**Kick-off: driverless outdoor sweeper**

Contractors who keep plazas, parks and campus roads clean can't find drivers for the early shift. We want a battery sweeper that works alone, for our municipal catalogue. Plan on 150 a year and a factory cost of no more than €30,000 each.

**Work**
- Sweep at 1 m/s, in a path at least 1 m wide, right up to a kerb. Litter runs from sand to drink cans.
- Run seven hours on one charge, at 48 V and an average of 1,400 W. Keep the dust damp for the whole shift without a refill.
- Hold 60 kg and at least 130 L of litter. One attendant empties it without a hoist, so nothing he lifts may exceed 25 kg.
- Climb 15% ramps fully loaded, and cross 50 mm road humps in transit.

**Limits**
- Gates and the transport trailer allow 2.1 m in length, 1.6 m in width and 1.7 m in height.
- Paving in some squares limits us to 700 kg, loaded.
- It works in rain and dust, and in air of up to 40 °C.

**Dock**
- Our existing dock reaches the machine from behind. Its two charging contacts are 112 mm apart and 630 mm above the ground, and give 30 A. Water comes from a spout above the tail.

**People**
- The public walks around it. If it touches someone, it may not press with more than 250 N.
- Stop functions must reach performance level d of ISO 13849.
- People will step on whatever sticks out low at the front. It must bear 1,000 N there.
- Drives and sharp parts stay closed to anyone without a key or tool.

Processes and suppliers are open. Show me which choices the cost target has driven.

---

**What 1,400 W can pick up**

The power budget decides how the litter is lifted. A suction mouth 700 mm wide and 70 mm high needs about 20 m/s of air to carry a can. That is 1 m³/s, and at 3 kPa it takes 2.9 kW before any fan loss. A roller broom does the lifting with a 700 W motor, and leaves air mainly the job of holding dust back, with a 150 W fan behind a panel filter.

The broom is 300 mm across and 700 mm long. Its bristles move forward on the road and throw litter over the top into bins behind it. A direct throw would need the bins ahead of the broom, where I want the front wheel. Two side brushes, 500 mm across and 820 mm apart, feed the broom and reach the kerb. They lean 3° forward, so that only their fronts sweep. A small blower clears the kerb's foot ahead of the right one. Pressed 5 mm into the road, they cover about 1.2 m.

**Keeping the drives out of the bins**

I budget 500 kg for the empty machine; summing the pieces gives about 510 kg, or 610 kg with water and litter. On a 15% ramp, with 2% rolling loss, that needs 610 × 9.81 × 0.168 = 1,005 N. The broom drags with up to 13 N m / 0.15 m = 87 N more. On two 390 mm tyres this comes to 107 N m each.

Two driven rear wheels and one front castor steer without a steering axle. Each side has a 750 W motor at 3,000 rpm, a 24:1 gearbox and a 38:15 chain: 2.39 × 24 × 38/15 = 145 N m, or about 125 N m after losses, at 1.0 m/s. The 5 N m motor brake holds 304 N m at the wheel.

Motors in line with the axles would be simpler. But each unit is 298 mm long, and two would take 596 of the 706 mm between the side plates, where the bins belong. So they stand 375 mm above the axles. At a peak of 250 N m the chain pulls 250 / 0.077 = 3.2 kN. Two jack screws under a yoke tension it and carry that pull, so the gearbox screws don't have to hold by friction.

The tyre's middle lies over the outer hub bearing. Even if both rear wheels carried everything, the 25 mm axle would see 2,990 N × 66.5 mm / 1,534 mm³ = 130 MPa. A sideways skid at a grip of 0.7 would add 2,990 N × 0.7 × 195 mm / 1,534 mm³ = 266 MPa. That makes 396 MPa; quenched and tempered, 42CrMo4 yields at 650.

**Brushes that meet kerbs**

Each side brush hangs on a parallelogram, which keeps its lean as it lifts. A spring centres its swing: drag can take it 8° outward, and a kerb can push it 15° inward until the disc is level with the body's side. The bad case is a post taken head-on at the wheels' peak push, 2 × 250 / 0.195 = 2,560 N. The disc is 241 mm below the deck, so the swing spindle sees 617 N m. At 30 mm that is 233 MPa in S355, which yields at 345; a 20 mm spindle would reach 786 MPa.

Self-locking push rods lift brushes and broom. Their pins run in slots, so the road can raise a side brush by 33 mm and the broom by 45 mm without driving the rod back.

**Touching people gently**

No bumper of sensible depth stops 610 kg from 1 m/s. A safety lidar in front therefore slows the machine to 0.1 m/s near anything. It reverses no faster than that, and a rear lidar stops it if anything is in the way. A sprung bar in front has 40 mm of travel. Down a wet 15% ramp, braking drops from 2.2 to 0.77 m/s²; a creep of 0.2 m/s would then take 4 + 18 + 26 = 48 mm and overrun the bar. At 0.1 m/s the bar's switch trips after 4 mm, 90 ms of delay takes 9 mm and braking 7 mm, 20 mm in all. The springs go from 70 to 230 N, so they then press with 150 N.

The front lidar's field reaches 1 m past the bar. To slow from 1 m/s in time on that ramp, the machine needs 0.09 + 0.64 = 0.73 m. A fifth less grip would more than double the 0.64 m, so the field's length is to be tested on a wet ramp, and increased if it falls short.

The same bar gets stepped on. With 1,000 N at 285 mm from the middle, the nearer rod carries 1,571 N. Plain bushes could jam under such an overhang, so each rod hangs on two rail carriages 65 mm apart. The front one takes 1,571 × 213/65 = 5.1 kN of its 17 kN. The rod, 20 mm across, sees 1,571 × 116 / 785 = 232 MPa, where quenched and tempered 42CrMo4 bears 750. But the guide plate's weld ends right there, so its preheating has to be worked out.

**A shell without press tools**

At 150 a year and €30,000, dies for a curved shell or large plastic covers won't pay. The cost target therefore gives the body its flat facets: 1.5 mm DC01, laser-cut, folded and welded. The chassis is mostly S235 sheet and 40 mm square tube, with 8 mm side plates that carry axles, broom pivots and drawer slides. Folding asks for straight bends, an inside radius equal to the gauge and relief where bends meet. Welding pulls plates out of line, so the pivot bores are reamed, and the bar guides drilled, afterwards. The tank is rotationally moulded in HDPE, whose mould is cheap; beads stiffen its large faces.

The bins are aluminium. Three of 50 L each take 20 kg of litter and weigh about 3 kg. In steel of the same gauge they would weigh nearly 9 kg, and break the lifting limit. They stand in a drawer that travels 690 mm out at the tail, so they lift straight up.

**Power, wiring and access**

Seven hours take 1,400 W × 7 h / 48 V = 204 Ah, so a 200 Ah battery would fall short. Fifteen cells of 3.2 V and 230 Ah, each 174 × 54 × 207 mm, fit a case of 520 × 370 × 280 mm in two rows. At 4.1 kg apiece they weigh 62 kg, which leaves 23 of the battery's 85 kg for case and electronics.

The 48 V, 230 Ah battery stands on the deck, between the axes of castor and broom, under an aluminium shelf of electronics in a gasketed box. One filtered fan blows air into the shell, and a second blows it through the box: 65 m³/h carries off 150 W with a rise of 7 K. Cables run above the battery and down through grommets, with slack loops at every moving arm. On the output board, the supply, the stop loop, the push rods, the other loads that a stop cuts, and the lamps and horn each have their own plug series. A swapped plug can't bypass a stop. The board's push-rod bridges suit a 4.3 s stroke, and a jammed rod would overheat them. So its program cuts a rod off after 5 s, and lets the bridge cool for a minute before it tries again; how hot a jammed rod makes it is to be tested. Once soldered, the board is lacquered against damp, with its plugs masked.

The welded frame gets hubs and drives, castor, broom, guard and side brush arms first, then drawer, filter, tank, battery and electronics. The finished shell is lowered over them, and wheels, side covers and side brushes go on last. In service the side covers come off by three knobs each. The broom leaves sideways once its left baffle and arm are off, and the filter comes out through a tail hatch.

**Check against the brief**

- Speed: met, 1.0 m/s. Swept width: about 1.2 m by geometry; to be tested on worn bristles, along a kerb and with cans.
- Seven hours: met with a new battery. 230 Ah × 48 V is 11.0 kWh, and 11.0 kWh / 1.4 kW is 7.9 h. Once the battery has lost 11% of its capacity, it no longer lasts the shift; how many shifts that takes is to be tested.
- Damping: the water lasts. Two brush nozzles at 0.04 L/min use 34 L, and the float switch ends the filling at about 38 L. How well they hold the dust is to be tested.
- Litter: the bins bear 60 kg, but if sweeping ends at 21 kg in one, they reach it only when all three fill almost evenly; to be tested. The bins enclose 150 L, but their front lips are only about 160 mm high, so how full the broom packs them is to be tested. Heaviest lift: about 23 kg if the three fill evenly; to be tested. But 22 L of sand, level with the lip, weighs 35 kg: missed.
- Ramp: met for torque, 107 of 125 N m; wet grip is to be tested.
- Humps: met. The frame clears 110 mm, the raised broom 70 mm and the raised side brushes 62 mm; the rubber flaps bend.
- Size: met, 1,821 × 1,387 × 1,520 mm over bar, handle, swung-out brushes and lidar, inside 2,100 × 1,600 × 1,700 mm.
- Mass: about 610 kg loaded, inside 700 kg but 10 kg over my own budget; to be weighed.
- Rain, dust and 40 °C: to be tested; the box's air leaves at 47 °C or more, as the shell warms it first. The drives' heat in there has to be added up beforehand.
- Dock: met, contacts 112 mm apart at 630 mm, rated 30 A, and a funnel on the rear roof.
- Contact force: 150 N from the front bar's springs down a 15% ramp, and less on the level; to be tested on wet ground. Flanks and tail have no such bar and rely on the lidars; to be tested too. Nothing there, nor at the side brush discs, which stick out past the bar's ends, keeps the wheels' push under 250 N: missed.
- Performance level d: the switches are rated for it; lidars, contact edge and relay must be shown to be, and the whole circuit is still to be validated.
- Step load: bar (1,000 × 152 / 1,341 = 113 of 235 MPa), rods and carriages hold at 285 mm from the middle. The bar's bent ends and the welds behind are to be tested. A foot on a side brush would pull its push rod with 1,000 × 200 / 117 = 1.7 kN, and it is rated 750 N: missed.
- Access: met. Doors and drawer lock, the broom's baffles need a tool, and guards cover belt and chains. The shaker's weight turns unguarded behind the tail hatch and the filter's lid, so both are on socket screws; thumb screws would let anyone reach it.
- Cost: not costed. Folded facets, common tube and bought drives serve it, but parts and labour have to be priced before release.

One weak spot stays open: changing the worn battery means lifting off the shell and the electronics shelf. Either it gets a way out of its own, or the buyer agrees to that work; his answer isn't in yet.

Three needs stay missed: the contact force at flanks, tail and side brushes, the weight of a bin full of sand, and the step load on a side brush. The model that follows lacks the remedies, and all three hold up its release:

1. Put soft contact edges on flanks and tail, and ahead of the side brush discs. Their give and the turning speed have to be worked out, so that they press with no more than 250 N.
2. Weigh each bin in the drawer and end sweeping once one holds 21 kg; uneven filling then costs capacity. The room for load cells under the bins and their cable to the moving drawer have to be worked out.
3. Give each side brush a self-locking push rod rated for at least 2 kN, as the pull grows a little when the arm sinks with worn bristles. Its room, lugs and bridge on the output board have to be worked out.

design.py (build123d, millimetres) builds the pieces and their assembly, and ends with product, the parts list, where each made piece names the folder of its shop programs. Its other words: bodies: what moves as one, the first standing still; joins: how the copies of a body hold; joints: a tree, each at 0 in the pose drawn; stops: copies that meet at the end of a range; loops: pins that close a linkage; couples: gears, screws, belts and cables; rolls: how it runs on the floor; springs: their two ends; cables: drawn only; order: each copy with the way it comes from, and how far; show: about six seconds of the product at work; along: threaded on before the wire is fixed; carries: the load of its use; yearly: how many are made in a year; spec: the ratings, loads, sizes and flows of such a product; drives: what moves each axis. Part 1 of 8:

FILE: design.py
"""Driverless outdoor sweeper: a folded steel shell on a welded chassis, two side brushes and a roller broom."""

import functools
import math
import re

from build123d import *

# The nose points to -y and +x is the robot's left. Panels and frame plates are built about the vehicle's datum.

X, Y, Z = Vector(1, 0, 0), Vector(0, 1, 0), Vector(0, 0, 1)
SIDES = (1, -1)  # left, right
LOW, HIGH = (Align.CENTER, Align.CENTER, Align.MIN), (Align.CENTER, Align.CENTER, Align.MAX)
CLEAR = {3: 3.4, 4: 4.5, 5: 5.5, 6: 6.6, 8: 9, 10: 11, 12: 13.5, 16: 17}  # clearance holes; tapped holes are drawn at the thread's size
CLINCH = {4: (5.4, 7.9, 2), 5: (6.4, 8.7, 2), 6: (8.7, 11, 4)}  # hole, body, height
WELD_NUT = {8: (10.6, 14, 6.5), 10: (12.6, 17, 8)}  # hole, across flats, height
PITCH = {3: 0.5, 4: 0.7, 5: 0.8, 6: 1, 8: 1.25, 10: 1.5, 12: 1.75, 16: 2}
SKIN, COVER, DECK_T, ARM_T, PLATE, LEVER_T, PAD_T = 1.5, 2, 3, 4, 5, 6, 10  # sheet gauges
CENTRE_HOLE = 2  # depth of a 60 degree centre
SEAM = 0.08  # each edge of a welded seam stands back by this

# Chassis
GROUND_CLEAR = 110
DECK_Z, HUMP_Z, DECK_X = 385, 712, 470
DECK_NOSE = [(360, -712), (401, -682), (DECK_X, -440)]
DECK_END, HUMP_START, HUMP_END = 239, 408, 890
BAND_OUT, BAND_DROP, BAND_FOOT = 14, 25, 343  # the bevel round the deck, and the foot of its skirt
SLOPE_BEVEL, HUMP_BEVEL = 36, 75
BAND_X, UNDER = DECK_X + BAND_OUT, DECK_Z - DECK_T
WALL_X, WALL_T, TAIL_Y = 353, 8, 880  # inner face, thickness and rear edge of the side plates
WALL_OUT = WALL_X + WALL_T
TUBE, TUBE_WALL, TUBE_R = 40, 3, 4  # frame tubes
THIN_TUBE, POST_THREAD = (2, 3), 18  # wall and corner; depth
CROSS_HOLE, LEAD_HOLE, HOOK_HOLE, DOWEL_HOLE = 6.1, 10, 5, 7.97
RAIL_X, CROSS_Y, FRONT_Y, FRONT_TUBE = 200, -175, -680, 680
BEAM_Z = UNDER - TUBE
BOLT_PAD = (30, 8)  # tapped pads under the deck: side and thickness
CEILING_Z, RISER_Y, NICHE_Y = 505, 497, 836  # the hopper bay and the dust riser over it
TUNNEL = [(-200, GROUND_CLEAR), (-200, 140), (-135, 185), (-135, 240), (-95, 325), (-24, UNDER - 0.2)]  # wall ahead of the broom; its foot leaves the flap room to swing back
TUNNEL_SILL_Y, TUNNEL_SILL_Z, SILL_LEAN = 197, 295, 20
THROAT = [(WALL_X, 170), (322, 224)]  # a deflector on each side narrows the thrown stream to the bins
FLAP_T, FLAP_LIFT, FLAP_SCREW_Z, STRIP_W, FLAP_X = 4, 4, 124, 22, (-320, -160, 0, 160, 320)
FLAP_WEAR = 15  # slots let flaps and skirts down as they wear
FRONT_FLAP, FINGERS = (2, 1), (50, 1, 100)  # thickness and height over the road; pitch, width and depth of its slits
KNOBS = [(-296, 300), (228, 318), (760, 385)]  # (y, z) of the side cover's knobs
KNOB_HIGH, FILTER_KNOB_HIGH = 26, 37  # DIN 6336, 40 across; on the filter it has a long neck
ARCH_R, COVER_FOLD, COVER_FOOT = 208, 215, (470, 125)
COVER_OUTLINE = [(-432, 357), (266, 357), (408, 632), (892, 632), (892, 365), (560, COVER_FOLD), (-300, COVER_FOLD)]

# Drive wheels
WHEEL_R, AXLE_Y, TYRE_X, TREAD_BLOCKS = 195, 435, (401, 486), 36
CAP_R, CAP_T, CAP_EDGE, CAP_SCREW_R, CAP_VEES = 128, 6, 4, 33, 6
CAP_VEE, CAP_GROOVE = [(100, -19), (50, 0), (100, 19)], (5, 2)  # one vee's path; width and depth of its groove
AXLE_FLANGE, AXLE_PCD, AXLE_PILOT, AXLE_SHOULDER, AXLE_STACK, AXLE_LONG = (100, 12), 76, 40, 24, 74, 126
BEARING, SEAT = (25, 52, 15), 51.98  # 6205-2RS, and the bore that its outer ring is pressed into
HUB_START, HUB_LONG, HUB_LIP, HUB_SPIGOT, HUB_FLANGE, HUB_NOSE, HUB_PCD = 17, 111, 7, 70, (135, 11.6, 30.6), 80, 108
CLIP_GROOVE = (55, HUB_LIP + AXLE_STACK, 2.15)  # DIN 472, 52 x 2
WHEEL_DISC = 5
CHAIN_PITCH, CHAIN_ROLLER, CHAIN_LINKS, TEETH, TOOTH_T = 12.7, 8.51, 86, (38, 15), 7.2  # 08B-1
CHAIN_PIN, CHAIN_JOINER = (4.45, 17), 3.9  # ISO 606: a pin, and what the connecting link adds on its outer side
SPROCKET_HUB = (45, 24.4)
CHAIN_C, CHAIN_PLANE = 374.94, 25  # centres for 86 links; the chain's middle from the side plate's inner face
GEARBOX_D, GEARBOX_PCD, GEARBOX_PILOT, GEARBOX_SHAFT, MOTOR_D = 120, 100, 45, 25, 110
TAKE_UP = (-1, 13)  # the gearbox's travel from a new chain's place: 2.4 % of stretch, or two links
YOKE = [(62, 12), (12, 62), (-25, 62), (-70, 116), (-85, 116), (-85, 76), (-70, 76), (-65, 20)]  # half the plate that lifts the gearbox: up and along from its axis
YOKE_EAR, YOKE_BORE, YOKE_NOTCH = 24, 34, (-73, -19)  # its ears' reach, its hole, and where its arms leave the chain case
JACK_Y, JACK_OUT, JACK_LONG, JACK_LUG = 96, 12, 40, (30, 24, 8)  # a jack screw under each ear; its lug's length, reach, and gap to the ear
CHAIN_CASE, CASE_X, CASE_STAYS = [(36, 107), (89, 160), (67, 606), (25, 652)], 397, (310, 470)  # half its outline from the axle's plane, its face, heights of its stays
SPROCKET_CAP = (60, 74, 14)  # width, height and depth
GEARBOX_LONG, MOTOR_LONG, BRAKE_LONG, ENCODER_LONG = 100, 125, 45, 28
RELEASE_R, RELEASE_AT, RELEASE_WAY = 78, (-10, 620), 30  # the brakes' levers, (y, z) of the hand lever behind the right door, and where its cables turn forward
RELEASE_LONG, RELEASE_PITCH, BOWDEN_R = 170, 50, 50  # the raised lever stands in the door's way; its screws; its cables' bends

# Castor
CASTOR_Y, CASTOR_R, CASTOR_W, TRAIL, CROWN_Z, FORK_W = -430, 125, 60, 50, 268, 112
CASTOR_PAD = (2 * RAIL_X + TUBE + 20, 170)
TAPER = (25, 52, 16.25, 15, 13)  # 30205: bore, outside, width in all, of the cone, of the cup
HEAD_FOOT, HEAD_LONG, HEAD_D, HEAD_FLANGE, HEAD_PCD = 284, 114, 70, (120, 12), 96

# Roller broom and its arms
BROOM_R, BROOM_LONG, BROOM_CORE, BROOM_ROWS, BROOM_Y = 150, 700, (100, 80.4), 12, 30
ROLLER_PIVOT, ROLLER_MOTOR, ROLLER_LIFT = (-205, 180), (-216, 280), 17
WEAR = 11  # degrees that the arms go below the floor line, to follow the bristles' wear: 44 mm at the roller, 38 at a side brush
ROLLER_FLOAT, SIDE_FLOAT = 25, 28  # a push rod only holds its arm up; on these slots the roller rides up 45 mm, and a side brush 33
ROLLER_ARM_X, ROLLER_MOTOR_D, ROLLER_MOTOR_PCD, BELT_X, BELT_W = 378, 100, 84, 430.5, 25
PULLEY_TEETH, BELT_PITCH = (80, 20), 5  # HTD 5M
PULLEY_W, PULLEY_FLANGE, PULLEY_HUB, PULLEY_SCREW_Z = BELT_W + 4, 1.5, (-9.5, 26), -23  # the large pulley's hub and the small one's set screw, outward from the belt's middle
ROLLER_HUB, HUB_BOSS, HUB_COLLAR = (110, 5, 30), (28, 36.3), (40, 18)  # flange, its thickness, spigot; boss out to the bearing; collar for the pin
DOG_R, PULLEY_PIN_X, BROOM_SHAFT = 45, 449, (-458, 420)
UNIT_BOLTS, UNIT_T, GRUB_Z = 90, 12, 28.5  # UCFL204
PIVOT_D, BUSH = 20, (23, 11.5, 30, 1.5)  # flanged bush: outside, length, flange, its thickness
BOSS_D, BOSS_LONG, BOSS_X, BOSS_BOLT = 35, 41, 364, 31
LIFT_LEVER, LIFT_ANCHOR_Y = 130, -398
BELT_GUARD_X, BELT_GUARD_GAP, BELT_GUARD_R, BELT_STAYS = 461, 7, (70, 28), (75, 185)  # inner face, gap to the arm, room at each pulley, stays from the motor
BAFFLE_Y, BAFFLE_SCREWS, SKIRT_Y, HUB_SLOT = (-165, 225), [(-105, 262), (212, 200)], (-110, -48, 108, 170), (52, 104, 222)  # slot: width, lowest and highest centre
SKIRT_ENDS = (TUNNEL[0][0] - 6, BAFFLE_Y[1])  # a skirt closes the corner with each flap

# Push rods
ROD_SHUT, ROD_STROKE, ROD_EYE, ROD_MOTOR = 155, 65, 20, 38
LUG_HIGH, ANCHOR_HIGH, LUG_R, LUG_GAP, LUG_PIN = 16, 26, 11, 21.6, 6.4
ARM_NOTCH, LUG_HEEL = (56, 32), 52  # the arm's web is cut back round the floating pin: width, and depth behind the pin; how far back its lugs reach
ROD_BOLT = (6, 30, 5, 9.5)  # shoulder, its length, thread, its length

# Side brushes
BRUSH_X, BRUSH_Y, BRUSH_R, DISC_R, DISC_Z, DISC_T, TUFTS = 410, -560, 250, 137, 150, 18, 80
SWING_Y, SIDE_LIFT = -320, 18
SWING = (-8, 15)
REACH = SWING_Y - BRUSH_Y
ARM_Z, ARM_W, ARM_PIVOT_Z, ARM_ROD_AT, POST_ROD_Z = 186, 126, 215, 168, 348
ARM_LONG, LINK_Z, SHOULDER_SCREW = 200, 262, (10, 5, 8, 14)  # arm and top link make a parallelogram, which keeps the brush's tilt as it lifts
TILT = 3  # the brush leans forward, so that only its front sweeps
TIP_Z = (REACH - ARM_LONG + BRUSH_R) * math.tan(math.radians(TILT))  # height of the tips before the brush is tilted
CARRIER_W = ARM_W - 2 * ARM_T - 1
POST_Z, PIVOT_TUBE = (193, 366), (30, 114)
SWING_LEVER, SPRING_WAY, STOP_R, STOP_D = 90, X.rotate(Axis.Z, 240), 55, 16  # lever and spring lie in one line at rest
LEVER_Z = POST_Z[1] + PLATE / 2
SWING_SPRING = (3.5, 24, 190)  # wire, outside, fitted length
HOUSING_LONG, HOUSING_D, HOUSING_FLANGE, HOUSING_PCD = 63, 48, (94, 9), 72
SPINDLE_D, SWING_BUSH = 30, (34, 16, 42, 2)  # bears the wheels' full push on the brush; its flanged bush, as BUSH
DOUBLER_T, DOUBLER = 8, [(RAIL_X + TUBE / 2, -32), (352, -32), (366, -45), (466, -45)]  # under the deck, from the rail to the housing; y from the swing axis
BRUSH_MOTOR_D, BRUSH_MOTOR_PCD, BRUSH_SHAFT, BRUSH_HUB, BRUSH_PCD = 100, 62, 16, (90, 6, 32, 28), 66
NOZZLE_AT, NOZZLE_SCREWS = (44, -337), [(-22, -296), (22, -296)]  # the nozzle swings past the end of the safety bar even when that is pushed home

# Guard and safety bar
APRON_Y, APRON_X, APRON_FOOT = -752, 260, 196
POST_X, POST_W, GUARD_SCREW_Z = 199, 106, (240, 305)
POST_PROFILE = [(APRON_Y, 212), (-803, 212), (-809, 313), (-785, 376), (APRON_Y, 372)]
GUARD_TUBE, GUARD_Y, GUARD_Z, GUARD_LOW = (35, 50), -777, 308, (40, 30, -780, 230)
WING = (40, 200, 20, 82)  # straight, radius, angle, straight
BAR_TUBE, BAR_Y, BAR_Z, BAR_PATH = (20, 30), -845, 175, (285, 180, 48, 55)
BAR_EDGE, EDGE_CAP, BAR_TRAVEL, BAR_TRAY = (24, 36), (22, 2), 40, (252, -850, -760)  # cap: length and wall; tray: half width, front and rear edge
GUIDE_X, GUIDE_D, GUIDE_Y, GUIDE_SOCKET = 133, 20, (-697, -632), (28, 20)
GUIDE_RAIL, RAIL_WAIST, GUIDE_RAIL_SCREWS = (15, 170, 15), 11, (-60, 0, 60)  # profile rail 15: width, length, height
CARRIAGE, CARRIAGE_FLANGE, CARRIAGE_BOLTS = (31, 61.4, 24, 4.3), (47, 39.4, 8.9), (38, 30)  # width, length, its seat and its skirt from the rail's foot
GUIDE_HOME, GUIDE_END, GUIDE_PLATE, GUIDE_STOP_FOOT = -729, -608, (54, 8), 163  # the ends of the plate under the carriages, its width and thickness; the lower edge of its stop
BAR_SWITCH_Y, BAR_TRIP, LOBE_LONG = -700, 4, 18  # a lobe of that plate leaves the bar's switch after 4 mm of travel
GUIDE_SHELF, GUSSET_FOOT, SEAT_WASHER = (71, 8), 152, (21, 37, 3)  # between two gussets behind the apron
BAR_BACK, GUIDE_TAIL = BAR_Y + BAR_TUBE[0] / 2, GUIDE_HOME + 1 + GUIDE_RAIL[1]
BAR_SPRING = (2.2, 27, BAR_BACK + GUIDE_SOCKET[1], GUIDE_HOME - LEVER_T - SEAT_WASHER[2])  # wire, outside, from, to; the pair gives 70 N at rest and 230 N compressed
SWITCH, SWITCH_LONG, SWITCH_GAP = (12, 1), (50, 60), 2  # safety switches of bar and hopper: thread and pitch; length of the thread, and in all; gap to the steel that they sense

# Hopper, filter, tank and battery
SLIDE, SLIDE_WALL, SLIDE_AT, SLIDE_SCREWS, HOPPER_TRAVEL = (76, 19, 650), 2, (553, 290), (-290, 0, 290), 690  # height, thickness, length; (y, z) of its middle
HOPPER_X, HOPPER_Y, HOPPER_Z, HOPPER_FRONT = WALL_X - SLIDE[1], 203.5, (GROUND_CLEAR, 335), 60
HOPPER_SWITCH, HOPPER_FLAG = (862, 372), (34, 386)  # (y, z) of the switch in each side plate; length and top of the tab that it senses
BIN_W, BIN_PITCH, BIN_Y, BIN_Z, BIN_LIP = 218, 219, (206, 858), (GROUND_CLEAR + SKIN, 487), 270  # three bins of 50 L, each 23 kg at the rated load
BIN_GRIP, BIN_GRIPS, BIN_BACK = (20, 2), [(400, 465), (780, 465)], 440  # tube and wall; (y, z); the back wall ends below the hand
BIN_LIFT = 420  # takes a bin over its neighbours and the hopper's door
SEAL_T, SEAL_GAP = 3, 2  # foam, free and squeezed
HOPPER_PLAY, CATCH_Z, HOPPER_LOCK, HOPPER_SEAL_W = 2, 489, (280, 452), 6
CAM, CAM_RAMP = (50, 24, 4), (8, 3)  # a lock's cam: reach, width, thickness; length and depth of the ramps on its sides and tip
HANDLE = (16, 560, 50, 24, 330)  # rod, span, stand-off, radius, height
FILTER, FILTER_Y, GASKET_T, GASKET_GAP, FILTER_POST_X = (580, 400, 80), 648, 4, 2.7, 306
FILTER_RING, RING_GAP, FILTER_KNOB, FILTER_SILL = (30, 16.5, 10), 8, 25, 8  # rubber ring, free and squeezed; the knob's stud; what the filter is lifted over
LIFT_SPRING = (2, 24, GASKET_GAP + FILTER[2])  # wire, outside, fitted length
FILTER_BOX_X, FILTER_BOX_Y, FILTER_BOX_H, FILTER_FOOT, FILTER_WAY = 360, (438, 858), 275, 22, (650, 190)
FAN_X, FAN_PCD, FAN_INLET, FAN_OUTLET, SHAKER_BOLTS, SHAKER_WEIGHT = 50, 300, 110, (91, 150), (70, 50), (44, 18, 11)  # weight: across, long, off centre
DUCT = (100, 80)
TANK, TANK_Y, TANK_WALL, TANK_R, TIE_X = (620, 190, 390), 135, 4, 25, 332
TANK_FEET, TANK_OUTLET, TANK_BEAD = 170, (250, 40), (25, 10, 160)  # bead: radius, depth, spacing
BATTERY, BATTERY_Y, BATTERY_BOLTS = (520, 370, 280), -160, (273, (-300, -60))
SHELF_X, SHELF_Y, SHELF_Z, SHELF_FOOT = 300, (-450, 25), 700, 28
BOX_X, BOX_Y, BOX_TOP, BOX_FOOT, BOX_WAY, BOX_LAP = 272, (-428, 3), 892, 20, (370, 130), 20  # the box over the electrics; the opening that faces each door
BOX_COVER_T, COVER_PITCH = 3, 120  # a cover bows 0.1 mm between two screws, of the 1 mm that its foam is squeezed
VENT, VENT_BORE, VENT_HUB, VENT_PITCH, LOUVRE = (120, 38), 116, 54, 105, (130, 20)  # a 120 mm fan and its filter
BOX_VENTS, TAIL_VENT_U = [(-155, -275), (150, -90)], 250  # air goes in over the computer and out over the converter: 65 m3/h carry off 150 W with a rise of 7 K
LOOM, ENTRY, ENTRY_WAY = 860, (470, 44, 8), (440, 26)  # height of the cables; their entry plate and its cut-out
BOARD, BOARD_AT, BOARD_HOLES, STANDOFF = (166, 100, 1.6), (165, -365), (156, 90), 12
BIN_PORTS, BIN_PORT_D = [(-BIN_PITCH, 345), (0, 345)], 18  # level sensor and mist nozzle in the bay's ceiling
PUMP_AT, BLOWER_AT, HORN_AT, FOOT_SPAN = (392, -20), (-130, -540), (-392, -100), 170
STRAINER_AT, VALVE_AT, SHORT_SPAN, BOWL_D = (398, TANK_Y + TANK_OUTLET[1]), (392, -170), 80, 36
BLOWER_EYE, BLOWER_GRILLE = (0, -40, 95), (6, 2)  # from its outlet; pitch and width of the bars across it
BLOW_TUBE = (28, 1.5, 33, 56, 71, 215)  # tube, wall, straight, radius, angle, straight
BLOW_SOCKET, BLOW_WAY = 30, (-Y).rotate(Axis.Z, -37)  # the blast strikes the foot of the kerb 700 ahead of the right brush
LINE_LIDAR_Y, LINE_LIDAR_D = -612, 58
SCANNER_X, SCANNER_Y, SCANNER_Z = -415, 862, 128  # the rear line lidar, on its bracket at the right corner: it scans 165 mm over the road, behind the whole tail
SCANNER_BRACKET, SCANNER_WAY = (DECK_X, 80, 194), (40, 16)  # its outer edge, reach and top; the opening for the plugs

# Shell
FLANK_X, SILL_X, SILL_Z, LIP_Z, FOOT_Z, ROOF_SLOPE = 450, 469, 464, 444, 507, math.tan(math.radians(10.6))
SILL_SEAM, SLOT_END, SHELL_FOOT = -272, -338, 32
BODY_FLANGE, BODY_RELIEF, BODY_FOOT = 12, 6, 530  # the flanges on which front and rear body meet, and how far they end from a bend; the rear flank ends above the sill
SLOT_KNEE, SLOT_WAY_Z, SLOT_FOOT, SLOT_VENTS = (290, -567), 407, (135, 235, 20), (175, 5, 36, 14)  # the wall behind the lidar's slot: its corner, its cable ways, its feet; middle, width, height and count of its vents
SHELL_SCREWS = [(452, y, UNDER) for y in (-130, -50, 205)] + [(432, y, HUMP_Z - DECK_T) for y in (680, 840)]
DOOR = [(-271, 516), (-328, 753), (-32, 945), (191, 987), (191, 516)]
DOOR_LAP, LOCK_AT, HINGE_Z, HINGE_D, HINGE_LONG = 12, (-235, 755), (590, 915), 10, 50
DOOR_STUD = (10, 14, 60, 942)  # across, long, y, z; 3 mm under the opening's top edge
PANEL = [(-283, -18), (283, -18), (317, -180), (-317, -180)]  # the service panel, from the top of the upper nose
PANEL_SCREWS = [(s * x, v) for s in SIDES for x, v in ((260, -29), (87, -29), (287, -168), (94, -168))]
PANEL_SEAM, PANEL_WAY, PANEL_SEAL = 1.5, (490, 112), (1.5, 1)  # its seam; the opening of its frame and its foam, free and squeezed
OVAL, OVAL_AT, LAMP, LAMP_AT = (110, 58, 3), -136, (240, 18, 7), (165, 27)
TOWER_Y, TOWER_BASE, TOWER_KNEE, TOWER_TOP, TOWER_FOOT = (20, 184), 197, (166, 1400), (149, 1422), 22
WINDOW, WINDOW_Z, LIDAR_Y, LIDAR_D, LIDAR_TOP, LIDAR_PCD = (281, 148), 1327, 102, 104, 1520, 80
SIDE_POD_Y, SIDE_POD, POCKET_Y, POCKET_Z = (28, 178), [(1160, None), (1133, 440), (1085, 490), (1040, None)], (-98, -22), (1040, 1104)
FUNNEL_X, FUNNEL_Y, FUNNEL_FLARE, FUNNEL_HIGH = 170, (500, 895), 15, (22, 46)
FUNNEL_DRAIN, FUNNEL_HOLE, FUNNEL_WEEP = (-110, 810), 27, 4
ANTENNA, ANTENNA_Y = (80, 25), 400  # on the roof behind the tower
CAMERA_SCREWS, DEPTH_SCREWS, DEPTH_SLOT, LENS = 72, 112, (98, 20), 24
HATCH, HATCH_Z, HATCH_LAP = (800, 246), 838, 28  # in the tail


# ---------------------------------------------------------------- helpers
def at(point, z=Z, x=None):
    """A place whose z axis points along z."""
    return Location(Plane(origin=point, z_dir=z) if x is None else Plane(origin=point, x_dir=x, z_dir=z))


def ring(pcd, count, start=0, z=0):
    return [Vector(pcd / 2, 0, z).rotate(Axis.Z, start + 360 * k / count) for k in range(count)]


def corners(dx, dy, x=0, y=0, z=0):
    return [Vector(x + i * dx / 2, y + j * dy / 2, z) for i in SIDES for j in SIDES]


def holes(d, spots, way=Z, reach=8):
    """Round holes through what lies within reach of each spot."""
    with Locations(*[at(p, way) for p in spots]):
        Cylinder(d / 2, 2 * reach, mode=Mode.SUBTRACT)


def opening(plane, w, h, r, reach=4):
    with BuildSketch(plane) as cut:
        RectangleRounded(w, h, r)
    extrude(cut.sketch, amount=reach, both=True, mode=Mode.SUBTRACT)


def rod(d, low, high, x=0, y=0, mode=Mode.ADD):
    with Locations((x, y, low)):
        Cylinder(d / 2, high - low, align=LOW, mode=mode)


def block(xs, ys, zs, mode=Mode.ADD):
    with Locations((sum(xs) / 2, sum(ys) / 2, sum(zs) / 2)):
        Box(abs(xs[1] - xs[0]), abs(ys[1] - ys[0]), abs(zs[1] - zs[0]), mode=mode)


def outline(points, radius=0):
    """A flat face through points; a fourth figure on a point rounds that corner."""
    spots = [Vector(*tuple(p)[:3]) for p in points]
    face = Face(Wire.make_polygon(spots))
    for p, spot in zip(points, spots):
        if r := (tuple(p)[3] if len(tuple(p)) > 3 else radius):
            face = face.fillet_2d(r, [min(face.vertices(), key=lambda v: (Vector(v) - spot).length)])
    return face


def section(profile):
    """Half the section of a turned piece, from (radius, z)."""
    return outline([(r, 0, z) for r, z in profile])


def normal_of(points):
    return sum((a.cross(b) for a, b in zip(points, points[1:] + points[:1])), Vector()).normalized()


def inset(points, by):
    """The flat polygon with each edge moved inward by its own amount."""
    n, count, moved = normal_of(points), len(points), []
    by = by if isinstance(by, list) else [by] * count
    for k, p in enumerate(points):
        a, b = (n.cross(e.normalized()) for e in (p - points[k - 1], points[(k + 1) % count] - p))
        c = a.dot(b)
        moved.append(p + (a * (by[k - 1] - c * by[k]) + b * (by[k] - c * by[k - 1])) / (1 - c * c))
    return moved


def shared_edge(a, b, facet):
    """The edge of facet that runs along a to b: its number, and the way from it into the facet."""
    e = (b - a).normalized()
    for k, (p, q) in enumerate(zip(facet, facet[1:] + facet[:1])):
        if max((p - a).cross(e).length, (q - a).cross(e).length) < 0.01:
            low, high = sorted(((p - a).dot(e), (q - a).dot(e)))
            if min(high, (b - a).length) - max(low, 0) > 1:
                return k, normal_of(facet).cross((q - p).normalized())


def folded(facets, t, side, seams=(), stands_on=None):
    """One folded sheet. facets are flat polygons, each bent from the first earlier one that shares an edge with it; the metal lies toward side of the first.
    The inside radius is t. Edges that meet another facet, one of seams or the plane stands_on stand back for their weld."""
    rounds = [{k: tuple(p)[3] for k, p in enumerate(f) if len(tuple(p)) > 3} for f in facets]
    facets, seams = ([[Vector(*tuple(p)[:3]) for p in f] for f in group] for group in (facets, seams))
    normals, backs, bends = [normal_of(facets[0])], [{} for _ in facets], []
    normals[0] *= math.copysign(1, normals[0].dot(Vector(side)))
    edges = lambda f: enumerate(zip(f, f[1:] + f[:1]))
    for child, facet in list(enumerate(facets))[1:]:
        parent, k, (j, inward) = next((i, k, hit) for i in range(child) for k, (a, b) in edges(facet) if (hit := shared_edge(a, b, facets[i])))
        onward, n = shared_edge(facet[k], facet[(k + 1) % len(facet)], facet)[1], normals[parent]
        angle, hollow = (-inward).get_angle(onward), onward.dot(n) > 0
        hinge = (-inward).cross(onward).normalized()
        normals.append(n.rotate(Axis((0, 0, 0), hinge), angle))
        backs[parent][j] = backs[child][k] = (2 * t if hollow else t) * math.tan(math.radians(angle / 2))
        bends.append((parent, j, child, k, hinge, angle, n * (2 * t if hollow else -t)))
    flats = []
    for facet, n, back in zip(facets, normals, backs):
        others = [f for f in facets + seams if abs(normal_of(f).dot(n)) < 0.99999 or (sum(f, Vector()) / len(f) - sum(facet, Vector()) / len(facet)).length > 1]
        for k, (a, b) in edges(facet):
            inward = normal_of(facet).cross((b - a).normalized())
            onward = next((hit[1] for f in others if (hit := shared_edge(a, b, f))), None)
            if k in back:
                continue
            elif onward is not None:
                back[k] = SEAM + (t * math.tan(math.radians((-inward).get_angle(onward) / 2)) if onward.dot(n) > 1e-6 else 0)
            elif stands_on and all(abs(stands_on.to_local_coords(p).Z) < 0.01 for p in (a, b)):
                back[k] = (SEAM / 2 + t * max(0, -n.dot(stands_on.z_dir))) / inward.dot(stands_on.z_dir)
        flats.append(inset(facet, [back.get(k, 0) for k in range(len(facet))]))
    solids = [Solid.extrude(outline([(*p, r.get(k, 0)) for k, p in enumerate(flat)]), n * t) for flat, n, r in zip(flats, normals, rounds)]
    lines = []
    for parent, j, child, k, hinge, *_ in bends:
        start = flats[parent][j]
        spans = [sorted((flat[(i + m) % len(flat)] - start).dot(hinge) for m in (0, 1)) for flat, i in ((flats[parent], j), (flats[child], k))]
        lines.append((start + hinge * max(s[0] for s in spans), start + hinge * min(s[1] for s in spans)))
    for line, (parent, j, *_, hinge, angle, centre) in zip(lines, bends):
        a, b = (p + hinge * (way * t * any((p - q).length < 4 * t for other in lines if other is not line for q in other)) for p, way in zip(line, SIDES))  # a relief where two bends meet
        start = flats[parent][j]
        solids.append(Solid.revolve(outline([a, b, b + normals[parent] * t, a + normals[parent] * t]), angle, Axis(start + centre, hinge)))
    return solids[0].fuse(*solids[1:], tol=1e-5).clean() if bends else solids[0]


def strip(profile, low, high, along="x"):
    """Facets of a strip of one width: profile is (y, z) along x, or (x, z) along y."""
    spot = (lambda w, p: (w, *p)) if along == "x" else (lambda w, p: (p[0], w, p[1]))
    return [[spot(low, p), spot(high, p), spot(high, q), spot(low, q)] for p, q in zip(profile, profile[1:])]


def twin(p):
    return Vector(-p.X, p.Y, p.Z)


def across(*points):
    """A facet that spans the centre plane, from its left corners."""
    return [*points, *(twin(p) for p in reversed(points))]


def on_plane(plane, x=None, y=None, z=None):
    """The point of a plane, or of the plane through three points, that has two given coordinates."""
    origin, n = (plane.origin, plane.z_dir) if isinstance(plane, Plane) else (plane[0], normal_of(list(plane[:3])))
    free = X if x is None else Y if y is None else Z
    start = Vector(x or 0, y or 0, z or 0)
    return start + free * ((origin - start).dot(n) / free.dot(n))


def outer(facet, origin, out, x=X, t=SKIN):
    """The plane of a facet's outer face, z pointing out."""
    n = normal_of(facet)
    n *= math.copysign(1, n.dot(Vector(out)))
    return Plane(origin=Vector(origin) + n * t, x_dir=(x - n * x.dot(n)).normalized(), z_dir=n)


def shifted(plane, u=0, v=0, w=0):
    return Plane(origin=plane.from_local_coords((u, v, w)), x_dir=plane.x_dir, z_dir=plane.z_dir)


def other_side(plane):
    return Plane(origin=twin(plane.origin), x_dir=-twin(plane.x_dir), z_dir=twin(plane.z_dir))


def mirrored(left):
    with BuildPart() as piece:
        add(left.mirror(Plane.YZ))
    return piece.part


def tube_section(w, h, wall=THIN_TUBE[0], r=THIN_TUBE[1], plane=Plane.XY):
    with BuildSketch(plane) as tube:
        RectangleRounded(w, h, r)
        RectangleRounded(w - 2 * wall, h - 2 * wall, max(r - wall, 0.5), mode=Mode.SUBTRACT)
    return tube.sketch


def bent_path(first, radius, angle, last, both=False):
    """Straight along +x, an arc toward +y, and straight again."""
    on_arc = lambda a: Vector(first, radius) + Vector(0, -radius).rotate(Axis.Z, a)
    end = on_arc(angle) + Vector(last, 0).rotate(Axis.Z, angle)
    half = [Edge.make_three_point_arc(on_arc(0), on_arc(angle / 2), on_arc(angle)), Edge.make_line(on_arc(angle), end)]
    return Wire([Edge.make_line((-first * both, 0), (first, 0)), *half, *([e.mirror(Plane.YZ) for e in half] if both else [])]), end


# ---------------------------------------------------------------- the shell's corners and facets (inner faces, left side)
roof_z = lambda y: 1122 + (y + 431) * ROOF_SLOPE
R1, R2, R3, R4 = Vector(238, -431, roof_z(-431)), Vector(357, -223, roof_z(-223)), Vector(357, 190, roof_z(190)), Vector(357, 835, 1168)  # roof
H1 = Vector(284, -607, 928)  # the hood's lower edge
H2 = on_plane((R1, H1, R2), x=FLANK_X, y=-356)
H3, H4 = (on_plane((R2, R3, H2), x=FLANK_X, y=y) for y in (-138, 205))
H5 = on_plane((R3, R4, H4), x=FLANK_X, y=868)
T1 = Vector(FLANK_X, 886, HUMP_Z + SKIN)
U1 = Vector(292, -575, 884)  # the waist under the hood
U2 = on_plane((H1, U1, H2), y=-362, z=825)
N1, F1 = Vector(342, -689, 724), Vector(337, -652, FOOT_Z)  # the nose's crease and foot
N2, N3 = (on_plane((U1, N1, U2), x=FLANK_X, y=y) for y in (-369, H3.Y))
WAIST = normal_of([H2, U2, H3]).cross(normal_of([U1, N1, U2]))  # where flash and cheek meet
U3 = U2 + WAIST * ((H3.Y - U2.Y) / WAIST.Y)
F2 = on_plane((N1, F1, N2), x=FLANK_X, z=FOOT_Z)
S1, S2 = Vector(348, -702, SILL_Z), Vector(407, -662, SILL_Z)  # sill
S3 = on_plane((F1, F2, S2), x=SILL_X, z=SILL_Z)
slope_y = lambda z: DECK_END + (z - DECK_Z) * (HUMP_START - DECK_END) / (HUMP_Z - DECK_Z)
by_slope = lambda x, z: Vector(x, slope_y(z) - 3, z)
lip = lambda a, b: [a, b, Vector(b.X, b.Y, LIP_Z), Vector(a.X, a.Y, LIP_Z)]
SILL_FOOT = DECK_Z + SKIN
F3, S4, S5 = Vector(FLANK_X, SILL_SEAM, FOOT_Z), Vector(SILL_X, SILL_SEAM, SILL_Z), Vector(SILL_X, SILL_SEAM, SILL_FOOT)
SEAM_IN = (normal_of([R2, R3, H4]) + normal_of([R3, R4, H4])).normalized()  # halves the crease on which the two bodies meet
SEAM_ACROSS = SEAM_IN.cross(H4 - R3).normalized()
off_seam = lambda corner, toward: corner + (toward - corner) * ((SKIN + SEAM) / abs((toward - corner).dot(SEAM_ACROSS)))
R3F, H4F, R3R, H4R = off_seam(R3, R2), off_seam(H4, H3), off_seam(R3, R4), off_seam(H4, H5)  # front and rear of that seam
F4, F5 = Vector(FLANK_X, H4F.Y, FOOT_Z), Vector(FLANK_X, H4R.Y, BODY_FOOT)
seam_flange = lambda a, b, way: [a, b, *(p + (way + (q - p).normalized() / 2) * BODY_FLANGE for p, q in ((b, a), (a, b)))]
FACETS = {
    "hood": [across(R1, R2, R3), across(R1, H1), across(H1, U1)],
    "rear roof": [across(R3, R4)],
    "tail slope": [across(R4, H5)],
    "tail": [across(H5, T1 - Z * SKIN)],
    "hood cheek": [[R2, R3F, H4F, H2], [R1, R2, H2, H1], seam_flange(R3F, H4F, SEAM_IN)],
    "flash": [[H1, H2, U2, U1], [H2, H3, U3, U2]],
    "flash end": [[H3, N3, U3]],
    "upper nose": [across(U1, N1)],
    "nose": [across(N1, F1)],
    "nose sill": [across(F1, S1), lip(S1, twin(S1))],
    "upper cheek": [[U1, U2, U3, N3, N2, N1]],
    "lower cheek": [[N1, N2, F2, F1], [F1, F2, S3, S2], lip(S2, S3)],
    "sill corner": [[F1, S2, S1], lip(S1, S2)],
    "sill front": [[S3, S4, S5, Vector(SILL_X, SLOT_END, SILL_FOOT), Vector(SILL_X, SLOT_END, LIP_Z), Vector(SILL_X, S3.Y, LIP_Z)], [F2, F3, S4, S3]],
    "sill": [[S4, by_slope(SILL_X, SILL_Z), by_slope(SILL_X, SILL_FOOT), S5], [F3, by_slope(FLANK_X, FOOT_Z), by_slope(SILL_X, SILL_Z), S4],
             [S5, by_slope(SILL_X, SILL_FOOT), by_slope(SILL_X - SHELL_FOOT, SILL_FOOT), S5 - X * SHELL_FOOT]],
    "flank": [[F2, N2, N3, H3, H4F, F4], seam_flange(H4F, F4, -X)],
    "rear flank": [[F5, H4R, H5, T1, by_slope(FLANK_X, T1.Z), by_slope(FLANK_X, BODY_FOOT)], [R3R, R4, H5, H4R], seam_flange(H4R - Z * BODY_RELIEF, F5, -X),
                   seam_flange(R3R, H4R + (R3R - H4R).normalized() * BODY_RELIEF, SEAM_IN),
                   [Vector(x, y, T1.Z) for x, y in ((FLANK_X, 430), (FLANK_X, 875), (FLANK_X - SHELL_FOOT, 875), (FLANK_X - SHELL_FOOT, 430))]],
}
SHELL = [f for group in FACETS.values() for facet in group for f in (facet, [twin(p) for p in facet])]

ROOF = outer(FACETS["hood"][0], (0, 0, roof_z(0)), Z)
BONNET = outer(FACETS["hood"][1], (0, H1.Y, H1.Z), -Y)
BROW = outer(FACETS["hood"][2], (0, (H1.Y + U1.Y) / 2, (H1.Z + U1.Z) / 2), -Y)
UPPER_NOSE = outer(FACETS["upper nose"][0], (0, U1.Y, U1.Z), -Y)
NOSE_EYE = outer(FACETS["nose"][0], on_plane(FACETS["nose"][0], x=0, z=681), -Y)
SHOULDER = outer(FACETS["hood cheek"][0], R2, X, Y)
LAMP_SEAT = shifted(outer(FACETS["lower cheek"][0], F1, X, F2 - F1), *LAMP_AT)
REAR_ROOF = outer(FACETS["rear roof"][0], (0, R3.Y, R3.Z), Z)
TAIL_SLOPE = outer(FACETS["tail slope"][0], (0, (R4.Y + H5.Y) / 2, (R4.Z + H5.Z) / 2), Y, -X)
TAIL = outer(FACETS["tail"][0], on_plane(FACETS["tail"][0], x=0, z=HATCH_Z), Y, -X)
TAIL_EYE, TAIL_DEPTH, TAIL_LAMP, STOP_SEAT, RESET_SEAT = (shifted(TAIL_SLOPE, u, v) for u, v in ((0, 0), (0, -55), (0, 60), (-270, 0), (-335, 0)))
TAIL_VENT, ANTENNA_SEAT = shifted(TAIL_SLOPE, TAIL_VENT_U), at(on_plane(REAR_ROOF, x=0, y=ANTENNA_Y), -REAR_ROOF.z_dir, X)
VENT_SCREWS = corners(VENT_PITCH, VENT_PITCH)
FILTER_TOP = HUMP_Z + FILTER_BOX_H
DUCT_MOUTH = Vector(FAN_X + FAN_OUTLET[0], FILTER_Y + FAN_OUTLET[1] + 2, FILTER_TOP + 1 + DUCT[1] / 2)
DUCT_END = on_plane(FACETS["tail slope"][0], x=DUCT_MOUTH.X, z=DUCT_MOUTH.Z)
HATCH_SCREWS = [(p.X, p.Y) for p in corners(HATCH[0] - HATCH_LAP, 150)]

POD_BACK, POD_TIP, POD_FOOT = on_plane(BONNET, x=138, z=1038), Vector(50, -633, 992), on_plane(BONNET, x=50, z=936)
POD_EYE = outer(across(POD_TIP, POD_FOOT), (0, (POD_TIP.Y + POD_FOOT.Y) / 2, (POD_TIP.Z + POD_FOOT.Z) / 2), -Y, t=0)
SIDE_POD_ENDS = [[on_plane(SHOULDER, y=y, z=z) if x is None else Vector(x, y, z) for z, x in SIDE_POD] for y in SIDE_POD_Y]
for corner, knee in ((0, 1), (3, 2)):  # the pod's top and underside run level into the rising shoulder
    way, start = SIDE_POD_ENDS[0][corner] - SIDE_POD_ENDS[0][knee], SIDE_POD_ENDS[1][knee]
    SIDE_POD_ENDS[1][corner] = start + way * ((SHOULDER.origin - start).dot(SHOULDER.z_dir) / way.dot(SHOULDER.z_dir))
SIDE_POD_FACETS = [[SIDE_POD_ENDS[0][k], SIDE_POD_ENDS[1][k], SIDE_POD_ENDS[1][k + 1], SIDE_POD_ENDS[0][k + 1]] for k in (1, 0, 2)]
SIDE_POD_EYE = outer(SIDE_POD_FACETS[2], (SIDE_POD_ENDS[0][2] + SIDE_POD_ENDS[1][2]) / 2 + (SIDE_POD_ENDS[0][3] - SIDE_POD_ENDS[0][2]).normalized() * 25, -Z, Y, t=0)
POCKET_RIM = Plane(origin=R2, x_dir=SHOULDER.x_dir, z_dir=-SHOULDER.z_dir)
POCKET_TOP, POCKET_LIP = ([on_plane(POCKET_RIM, y=y, z=z) for y in POCKET_Y] for z in reversed(POCKET_Z))
POCKET_FOOT = [Vector(p.X, p.Y, POCKET_Z[0]) for p in POCKET_TOP]
POCKET_EYE = outer([*POCKET_TOP, *POCKET_FOOT[::-1]], sum(POCKET_TOP + POCKET_FOOT, Vector()) / 4, X, Y, t=0)
TOWER_SCREWS = [on_plane(ROOF, x=s * (TOWER_BASE + 12), y=y) for s in SIDES for y in (TOWER_Y[0] + 25, TOWER_Y[1] - 20)]
DISPLAY_SCREWS = [on_plane(ROOF, x=s * 110, y=95) for s in SIDES]
FUNNEL_SCREWS = [on_plane(REAR_ROOF, x=s * 145, y=y) for s in SIDES for y in (540, 780)]
FUNNEL_OUTLET, ROOF_WAY = on_plane(REAR_ROOF, *FUNNEL_DRAIN), on_plane(ROOF, x=0, y=140)
SHELF_SCREWS = [Vector(s * (SHELF_X + 17), y, DECK_Z) for s in SIDES for y in (-250, -110, -10)]
FILTER_BOX_SCREWS = [Vector(s * (FILTER_BOX_X + 12), y, HUMP_Z) for s in SIDES for y in (470, 650, 825)]
FILTER_LID_SCREWS = [Vector(p.X, FILTER_BOX_Y[1], HUMP_Z + p.Y) for p in corners(FILTER_WAY[0] + 28, 110, 0, 100)]
LINE_LIDAR_SCREWS = [Vector(s * 42, LINE_LIDAR_Y + 32, DECK_Z) for s in SIDES]
PLINTH_SCREWS = [Vector(s * 120, -610, DECK_Z) for s in SIDES]
BLOWER = at((*BLOWER_AT, DECK_Z), Z, -Y)
FOOT_SCREWS = [Vector(x, y + s * span / 2, DECK_Z) for (x, y), span in ((PUMP_AT, FOOT_SPAN), (STRAINER_AT, SHORT_SPAN), (VALVE_AT, SHORT_SPAN), (HORN_AT, FOOT_SPAN)) for s in SIDES]
FOOT_SCREWS += [(BLOWER * Pos(0, BLOWER_EYE[1] + s * FOOT_SPAN / 2)).position for s in SIDES]
CHARGE_SCREWS = [Vector(x, NICHE_Y + SKIN, 630) for x in (-125, 125)]
RELEASE_SEAT, RELEASE_SCREWS = at((-SHELF_X, *RELEASE_AT), -X, Z), [Vector(s * RELEASE_PITCH / 2, 0) for s in SIDES]
SCANNER_SCREWS = [Vector(SCANNER_X + s * 42, SCANNER_Y, SCANNER_Z + 10) for s in SIDES]
SLOT_CORNER, SLOT_TIP = Vector(*SLOT_KNEE, DECK_Z), Vector(SILL_X - 2, SLOT_END - 4, DECK_Z)
SLOT_WAY = (SLOT_TIP - SLOT_CORNER).normalized()
on_slot_foot = lambda along, back: SLOT_CORNER + SLOT_WAY * along + Z.cross(SLOT_WAY) * back
SLOT_SCREWS = [p for along in (SLOT_FOOT[0] + 15, SLOT_FOOT[1] - 20) for p in (on_slot_foot(along, 11), twin(on_slot_foot(along, 11)))]
DECK_PADS = [Vector(s * BATTERY_BOLTS[0], y, UNDER) for y in BATTERY_BOLTS[1] for s in SIDES] + [Vector(s * TIE_X, TANK_Y, UNDER) for s in SIDES]
HOUSING_SCREWS = [p + Vector(s * BRUSH_X, SWING_Y, DECK_Z) for s in SIDES for p in ring(HOUSING_PCD, 4, 45)]
STOP_POSTS = [Vector(s * (BRUSH_X - STOP_R), SWING_Y, DECK_Z) for s in SIDES]
UNITS = {  # bought electrics in the box: length, width, height, fins, places, sockets
    "Navigation computer": (190, 140, 60, 14, [(-155, -275)], "nose camera, brow camera, pod camera, battery data, supply, board, inertial unit, router, safety, fuse box, "
                            "bin sensor, right can, roller can, left can, right pocket camera, right depth camera, tail camera, tail depth camera, level switch, left pocket camera, left depth camera"),
    "Motor driver": (84, 130, 45, 7, [(16, -70), (-208, -70), (-96, -70)], "motor, encoder, can, stop, feed"),
    "Converter": (140, 70, 40, 10, [(172, -42)], "converter, rail"),
    "Router": (110, 70, 30, 0, [(185, -120)], "computer, front scanner, supply, rear scanner, lidar, display, mobile coax, lora coax"),
    "Inertial unit": (36, 36, 20, 0, [(20, -340)], "computer"),
    "Safety relay": (130, 80, 75, 0, [(180, -265)], "computer, front field, edge, bar switch, first coil, second coil, motor supply, "
                     "right stop, roller stop, left stop, right driver encoder, left driver encoder, right encoder, left encoder, supply, "
                     "rear field, right hopper, release switch, right brake, left brake, stop, reset, left hopper"),
    "Contactor": (70, 60, 70, 0, [(40, -178), (40, -258)], "out plus, coil, in plus"),
    "Fuse box": (200, 50, 38, 0, [(-150, -170)], "minus, right brush, right feed, blower, can, fan, roller feed, left brush, left feed, plus"),
    "Main fuse box": (130, 50, 38, 0, [(-180, -372)], "battery minus, isolator plus, minus, charge, converter, plus"),
    "Small fuse box": (90, 50, 38, 0, [(195, -190)], "box vent, board supply, relay supply, computer supply, shell vent, rail, router supply"),
}
ENTRIES = {  # the cables that leave the box, from right to left
    "Front entry": "right brush, right rod, roller motor, box vent, right lamp, blower, nose camera, brow camera, pod camera, front scanner, front field, battery data, edge, bar switch, battery minus, isolator plus, "
                   "roller rod, left lamp, left rod, left brush",
    "Rear entry": "rear scanner, rear field, right hopper, release switch, horn, shell vent, shaker, bin sensor, right pocket camera, right depth camera, right motor, right brake, right encoder, tail camera, tail depth camera, tail lamp, "
                  "stop, reset, mobile coax, lora coax, lidar, display, fan, left encoder, left brake, level switch, left motor, left pocket camera, left depth camera, valve, pump, left hopper, charge",
}

LEADS = {11: "feed charge", 10: "plus minus motor", 7: "rail", 6: "brush fan blower converter lidar", 5: "supply data encoder rod pump shaker display scanner stop coax"}  # by a cable's last word; the others are 4
lead_d = lambda label: next((d for d, words in LEADS.items() if label.split()[-1] in words.split()), 4)
UNIT_EAR, SOCKET, PLUG_ROOM = 7, 8, 10  # a unit's screws stand beyond its ends, and its keyed sockets above its top; the room between two cables


def sockets(name):
    """The top of each socket of a unit, in as many rows as they need, from its front to its back."""
    l, w, h, _, _, labels = UNITS[name]
    labels, spots = labels.split(", "), {}
    long = lambda row: sum(lead_d(label) + PLUG_ROOM for label in row)
    rows = math.ceil(long(labels) / (l - 5))
    for n in range(rows):
        row, y = labels[n * len(labels) // rows:(n + 1) * len(labels) // rows], (w - 20) * (n / max(rows - 1, 1) - 0.5)
        spots |= {label: Vector(long(row[:k]) + (long([label]) - long(row)) / 2, y, h + SOCKET) for k, label in enumerate(row)}
    return spots


def entry_ways(name):
    labels = ENTRIES[name].split(", ")
    return {label: (ENTRY_WAY[0] - 20) * (k / (len(labels) - 1) - 0.5) for k, label in enumerate(labels)}


UNIT_SCREWS = [Vector(x + s * (l / 2 + UNIT_EAR), y, SHELF_Z) for l, _, _, _, spots, _ in UNITS.values() for x, y in spots for s in SIDES]
BOX_MIDDLE, BOX_SEAT, BOX_WAY_Z = sum(BOX_Y) / 2, SHELF_Z + SEAL_GAP, 800
BOX_SCREWS = [Vector(x, y + s * 11, SHELF_Z) for s, y in zip(SIDES, BOX_Y[::-1]) for x in (-250, 0, 250)] + corners(2 * BOX_X + 22, 220, 0, BOX_MIDDLE, SHELF_Z)
COVER_SCREWS = [Vector(k * COVER_PITCH, s * (BOX_WAY[1] + BOX_LAP) / 2) for s in SIDES for k in (-1.5, -0.5, 0.5, 1.5)] + [Vector(s * (BOX_WAY[0] + BOX_LAP) / 2, 0) for s in SIDES]
ENTRY_SCREWS = [Vector(s * (ENTRY[0] / 2 - 6), 0) for s in SIDES]
ISOLATOR, ISOLATOR_SEAT = (60, 45), at((SHELF_X, -25, 600), X, Z)  # on the shelf's leg, behind the left door
ISOLATOR_SCREWS, ISOLATOR_STUDS = [Vector(s * (ISOLATOR[0] / 2 + UNIT_EAR), 0) for s in SIDES], [Vector(s * 16, ISOLATOR[0] / 2 + 14, 22) for s in SIDES]
BOARD_PLUGS = {**{name: (-56 + 22.4 * k, 40) for k, name in enumerate(("pump", "valve", "shaker", "lamps", "horn", "supply"))},
               **{name: (-56 + 30 * k, -40) for k, name in enumerate(("right rod", "roller rod", "left rod", "can"))}, "stop": (68, -14)}
PLUG_PEG_D, PLUG_PEG_AT = 1.8, (3.5, -5.6)  # the stop plug, a Molex Mega-Fit 76829-0102, is clocked by a peg
BOARD_SPOTS = [*corners(*BOARD_HOLES), Vector(0, BOARD_HOLES[1] / 2), Vector(-11, -BOARD_HOLES[1] / 2)]
BOARD_POSTS = [p + Vector(*BOARD_AT, SHELF_Z) for p in BOARD_SPOTS]


# ---------------------------------------------------------------- shell
def skin(name, side):
    return folded(FACETS[name], SKIN, side, SHELL)


def camera_seat(plane):
    holes(LENS + 1, [plane.origin], plane.z_dir)
    holes(CLEAR[3], [plane.from_local_coords((s * CAMERA_SCREWS / 2, 0)) for s in SIDES], plane.z_dir, 3)


def depth_seat(plane):
    opening(plane, DEPTH_SLOT[0] + 1, DEPTH_SLOT[1] + 1, 9, 2)
    holes(CLEAR[3], [plane.from_local_coords((s * DEPTH_SCREWS / 2, 0)) for s in SIDES], plane.z_dir, 2)


def lamp_seat(plane):
    opening(plane, LAMP[0] + 0.6, LAMP[1] + 0.6, LAMP[1] / 2, 2)


def vent_seat(plane):
    holes(VENT_BORE, [plane.origin], plane.z_dir, 3)
    holes(CLEAR[4], [plane.from_local_coords(p) for p in VENT_SCREWS], plane.z_dir, 3)


def make_hood():
    with BuildPart() as hood:
        add(skin("hood", Z))
        depth_seat(BROW)
        opening(shifted(BONNET, 0, 62), 80, 70, 10)  # under the pod
        holes(CLINCH[5][0], TOWER_SCREWS + DISPLAY_SCREWS, ROOF.z_dir)
        holes(LARGE_WAY, [ROOF_WAY], ROOF.z_dir)  # leads of lidar and display
    return hood.part


def make_rear_roof():
    with BuildPart() as roof:
        add(skin("rear roof", Z))
        holes(CLINCH[5][0], FUNNEL_SCREWS, REAR_ROOF.z_dir)
        holes(FUNNEL_HOLE, [FUNNEL_OUTLET], REAR_ROOF.z_dir)
        holes(BIN_PORT_D + 0.4, [ANTENNA_SEAT.position], REAR_ROOF.z_dir)
    return roof.part


def make_tail_slope():
    with BuildPart() as slope:
        add(skin("tail slope", Y))
        camera_seat(TAIL_EYE)
        depth_seat(TAIL_DEPTH)
        lamp_seat(TAIL_LAMP)
        vent_seat(TAIL_VENT)
        holes(22.3, [STOP_SEAT.origin, RESET_SEAT.origin], STOP_SEAT.z_dir)  # 22 mm control holes, IEC 60947-5-1
        with BuildSketch(Plane(origin=DUCT_END, x_dir=X, z_dir=TAIL_SLOPE.z_dir)):  # the fan breathes out here
            with GridLocations(0, 15, 1, 5):
                SlotOverall(DUCT[0] - 8, 10)
        extrude(amount=3, both=True, mode=Mode.SUBTRACT)
    return slope.part


def make_fan_duct():  # leads the fan's air out of the shell
    with BuildPart() as duct:
        extrude(tube_section(*DUCT), amount=2 * DUCT[1])
        split(bisect_by=Plane(origin=(0, 0, DUCT_END.Y - DUCT_MOUTH.Y), z_dir=(0, TAIL_SLOPE.z_dir.Z, TAIL_SLOPE.z_dir.Y)), keep=Keep.BOTTOM)
    return duct.part


def make_tail():
    with BuildPart() as tail:
        add(skin("tail", Y))
        opening(shifted(TAIL, 0, -HATCH_LAP), HATCH[0] - 2 * HATCH_LAP, HATCH[1], 12)  # open down to the hump: the filter comes out here
        holes(CLINCH[5][0], [TAIL.from_local_coords(p) for p in HATCH_SCREWS], TAIL.z_dir)
    return tail.part


def make_tail_hatch():
    with BuildPart() as hatch:
        with BuildSketch():
            RectangleRounded(*HATCH, 10)
        extrude(amount=SKIN)
        holes(CLEAR[5], HATCH_SCREWS)
    return hatch.part


@functools.cache
def make_left_hood_cheek():
    with BuildPart() as cheek:
        add(skin("hood cheek", X))
        under_pod = inset([SIDE_POD_ENDS[i][k] for i, k in ((0, 0), (1, 0), (1, 3), (0, 3))], 6)
        extrude(outline(under_pod, 3), amount=3, both=True, mode=Mode.SUBTRACT)
        extrude(outline(inset([*POCKET_TOP, *POCKET_LIP[::-1]], 1), 5), amount=3, both=True, mode=Mode.SUBTRACT)
    return cheek.part


def make_right_hood_cheek():
    return mirrored(make_left_hood_cheek())


@functools.cache
def make_left_flash():
    with BuildPart() as flash:
        add(skin("flash", X))
    return flash.part


def make_right_flash():
    return mirrored(make_left_flash())


def make_flash_end():
    with BuildPart() as end:
        extrude(outline(inset(FACETS["flash end"][0], 0.1), 0.8), amount=SKIN, dir=Y)
    return end.part


def panel_outline(out=0):
    return outline(inset([Vector(*p) for p in PANEL], -out), 8 + out)


def make_upper_nose():
    with BuildPart() as nose:
        add(skin("upper nose", -Y))
        extrude(UPPER_NOSE.location * panel_outline(PANEL_SEAM), amount=3, both=True, mode=Mode.SUBTRACT)
    return nose.part


def panel_ring(out, t, hole):
    with BuildPart() as flat:
        extrude(panel_outline(out), amount=t, dir=Z)
        opening(Plane(origin=(0, (PANEL[0][1] + PANEL[2][1]) / 2)), *PANEL_WAY, 12)
        holes(hole, PANEL_SCREWS)
    return flat.part


def make_panel_frame():  # behind the nose's opening, so that the service panel lies in a seam
    return panel_ring(8, SKIN, CLINCH[4][0])


def make_panel_seal():
    return panel_ring(0, PANEL_SEAL[0], CLEAR[4])


def make_nose():
    with BuildPart() as nose:
        add(skin("nose", -Y))
        camera_seat(NOSE_EYE)
    return nose.part


def make_nose_sill():
    with BuildPart() as sill:
        add(skin("nose sill", Z))
    return sill.part


def make_service_panel():
    with BuildPart() as panel:
        extrude(panel_outline(), amount=SKIN, dir=Z)
        holes(CLEAR[4], PANEL_SCREWS)
    return panel.part


def make_oval():
    with BuildPart() as oval:
        with BuildSketch():
            Ellipse(OVAL[0] / 2, OVAL[1] / 2)
        extrude(amount=OVAL[2])
    return oval.part


@functools.cache
def make_left_upper_cheek():
    with BuildPart() as cheek:
        add(skin("upper cheek", X))
    return cheek.part


def make_right_upper_cheek():
    return mirrored(make_left_upper_cheek())


@functools.cache
def make_left_lower_cheek():
    with BuildPart() as cheek:
        add(skin("lower cheek", X))
        lamp_seat(LAMP_SEAT)
    return cheek.part


def make_right_lower_cheek():
    return mirrored(make_left_lower_cheek())


@functools.cache
def make_left_sill_corner():
    with BuildPart() as corner:
        add(skin("sill corner", Z))
    return corner.part


def make_right_sill_corner():
    return mirrored(make_left_sill_corner())


@functools.cache
def make_left_sill_front():
    with BuildPart() as front:
        add(skin("sill front", X))
    return front.part


def make_right_sill_front():
    return mirrored(make_left_sill_front())


@functools.cache
def make_left_sill():
    with BuildPart() as sill:
        add(skin("sill", X))
        holes(CLINCH[6][0], SHELL_SCREWS[:3])
    return sill.part
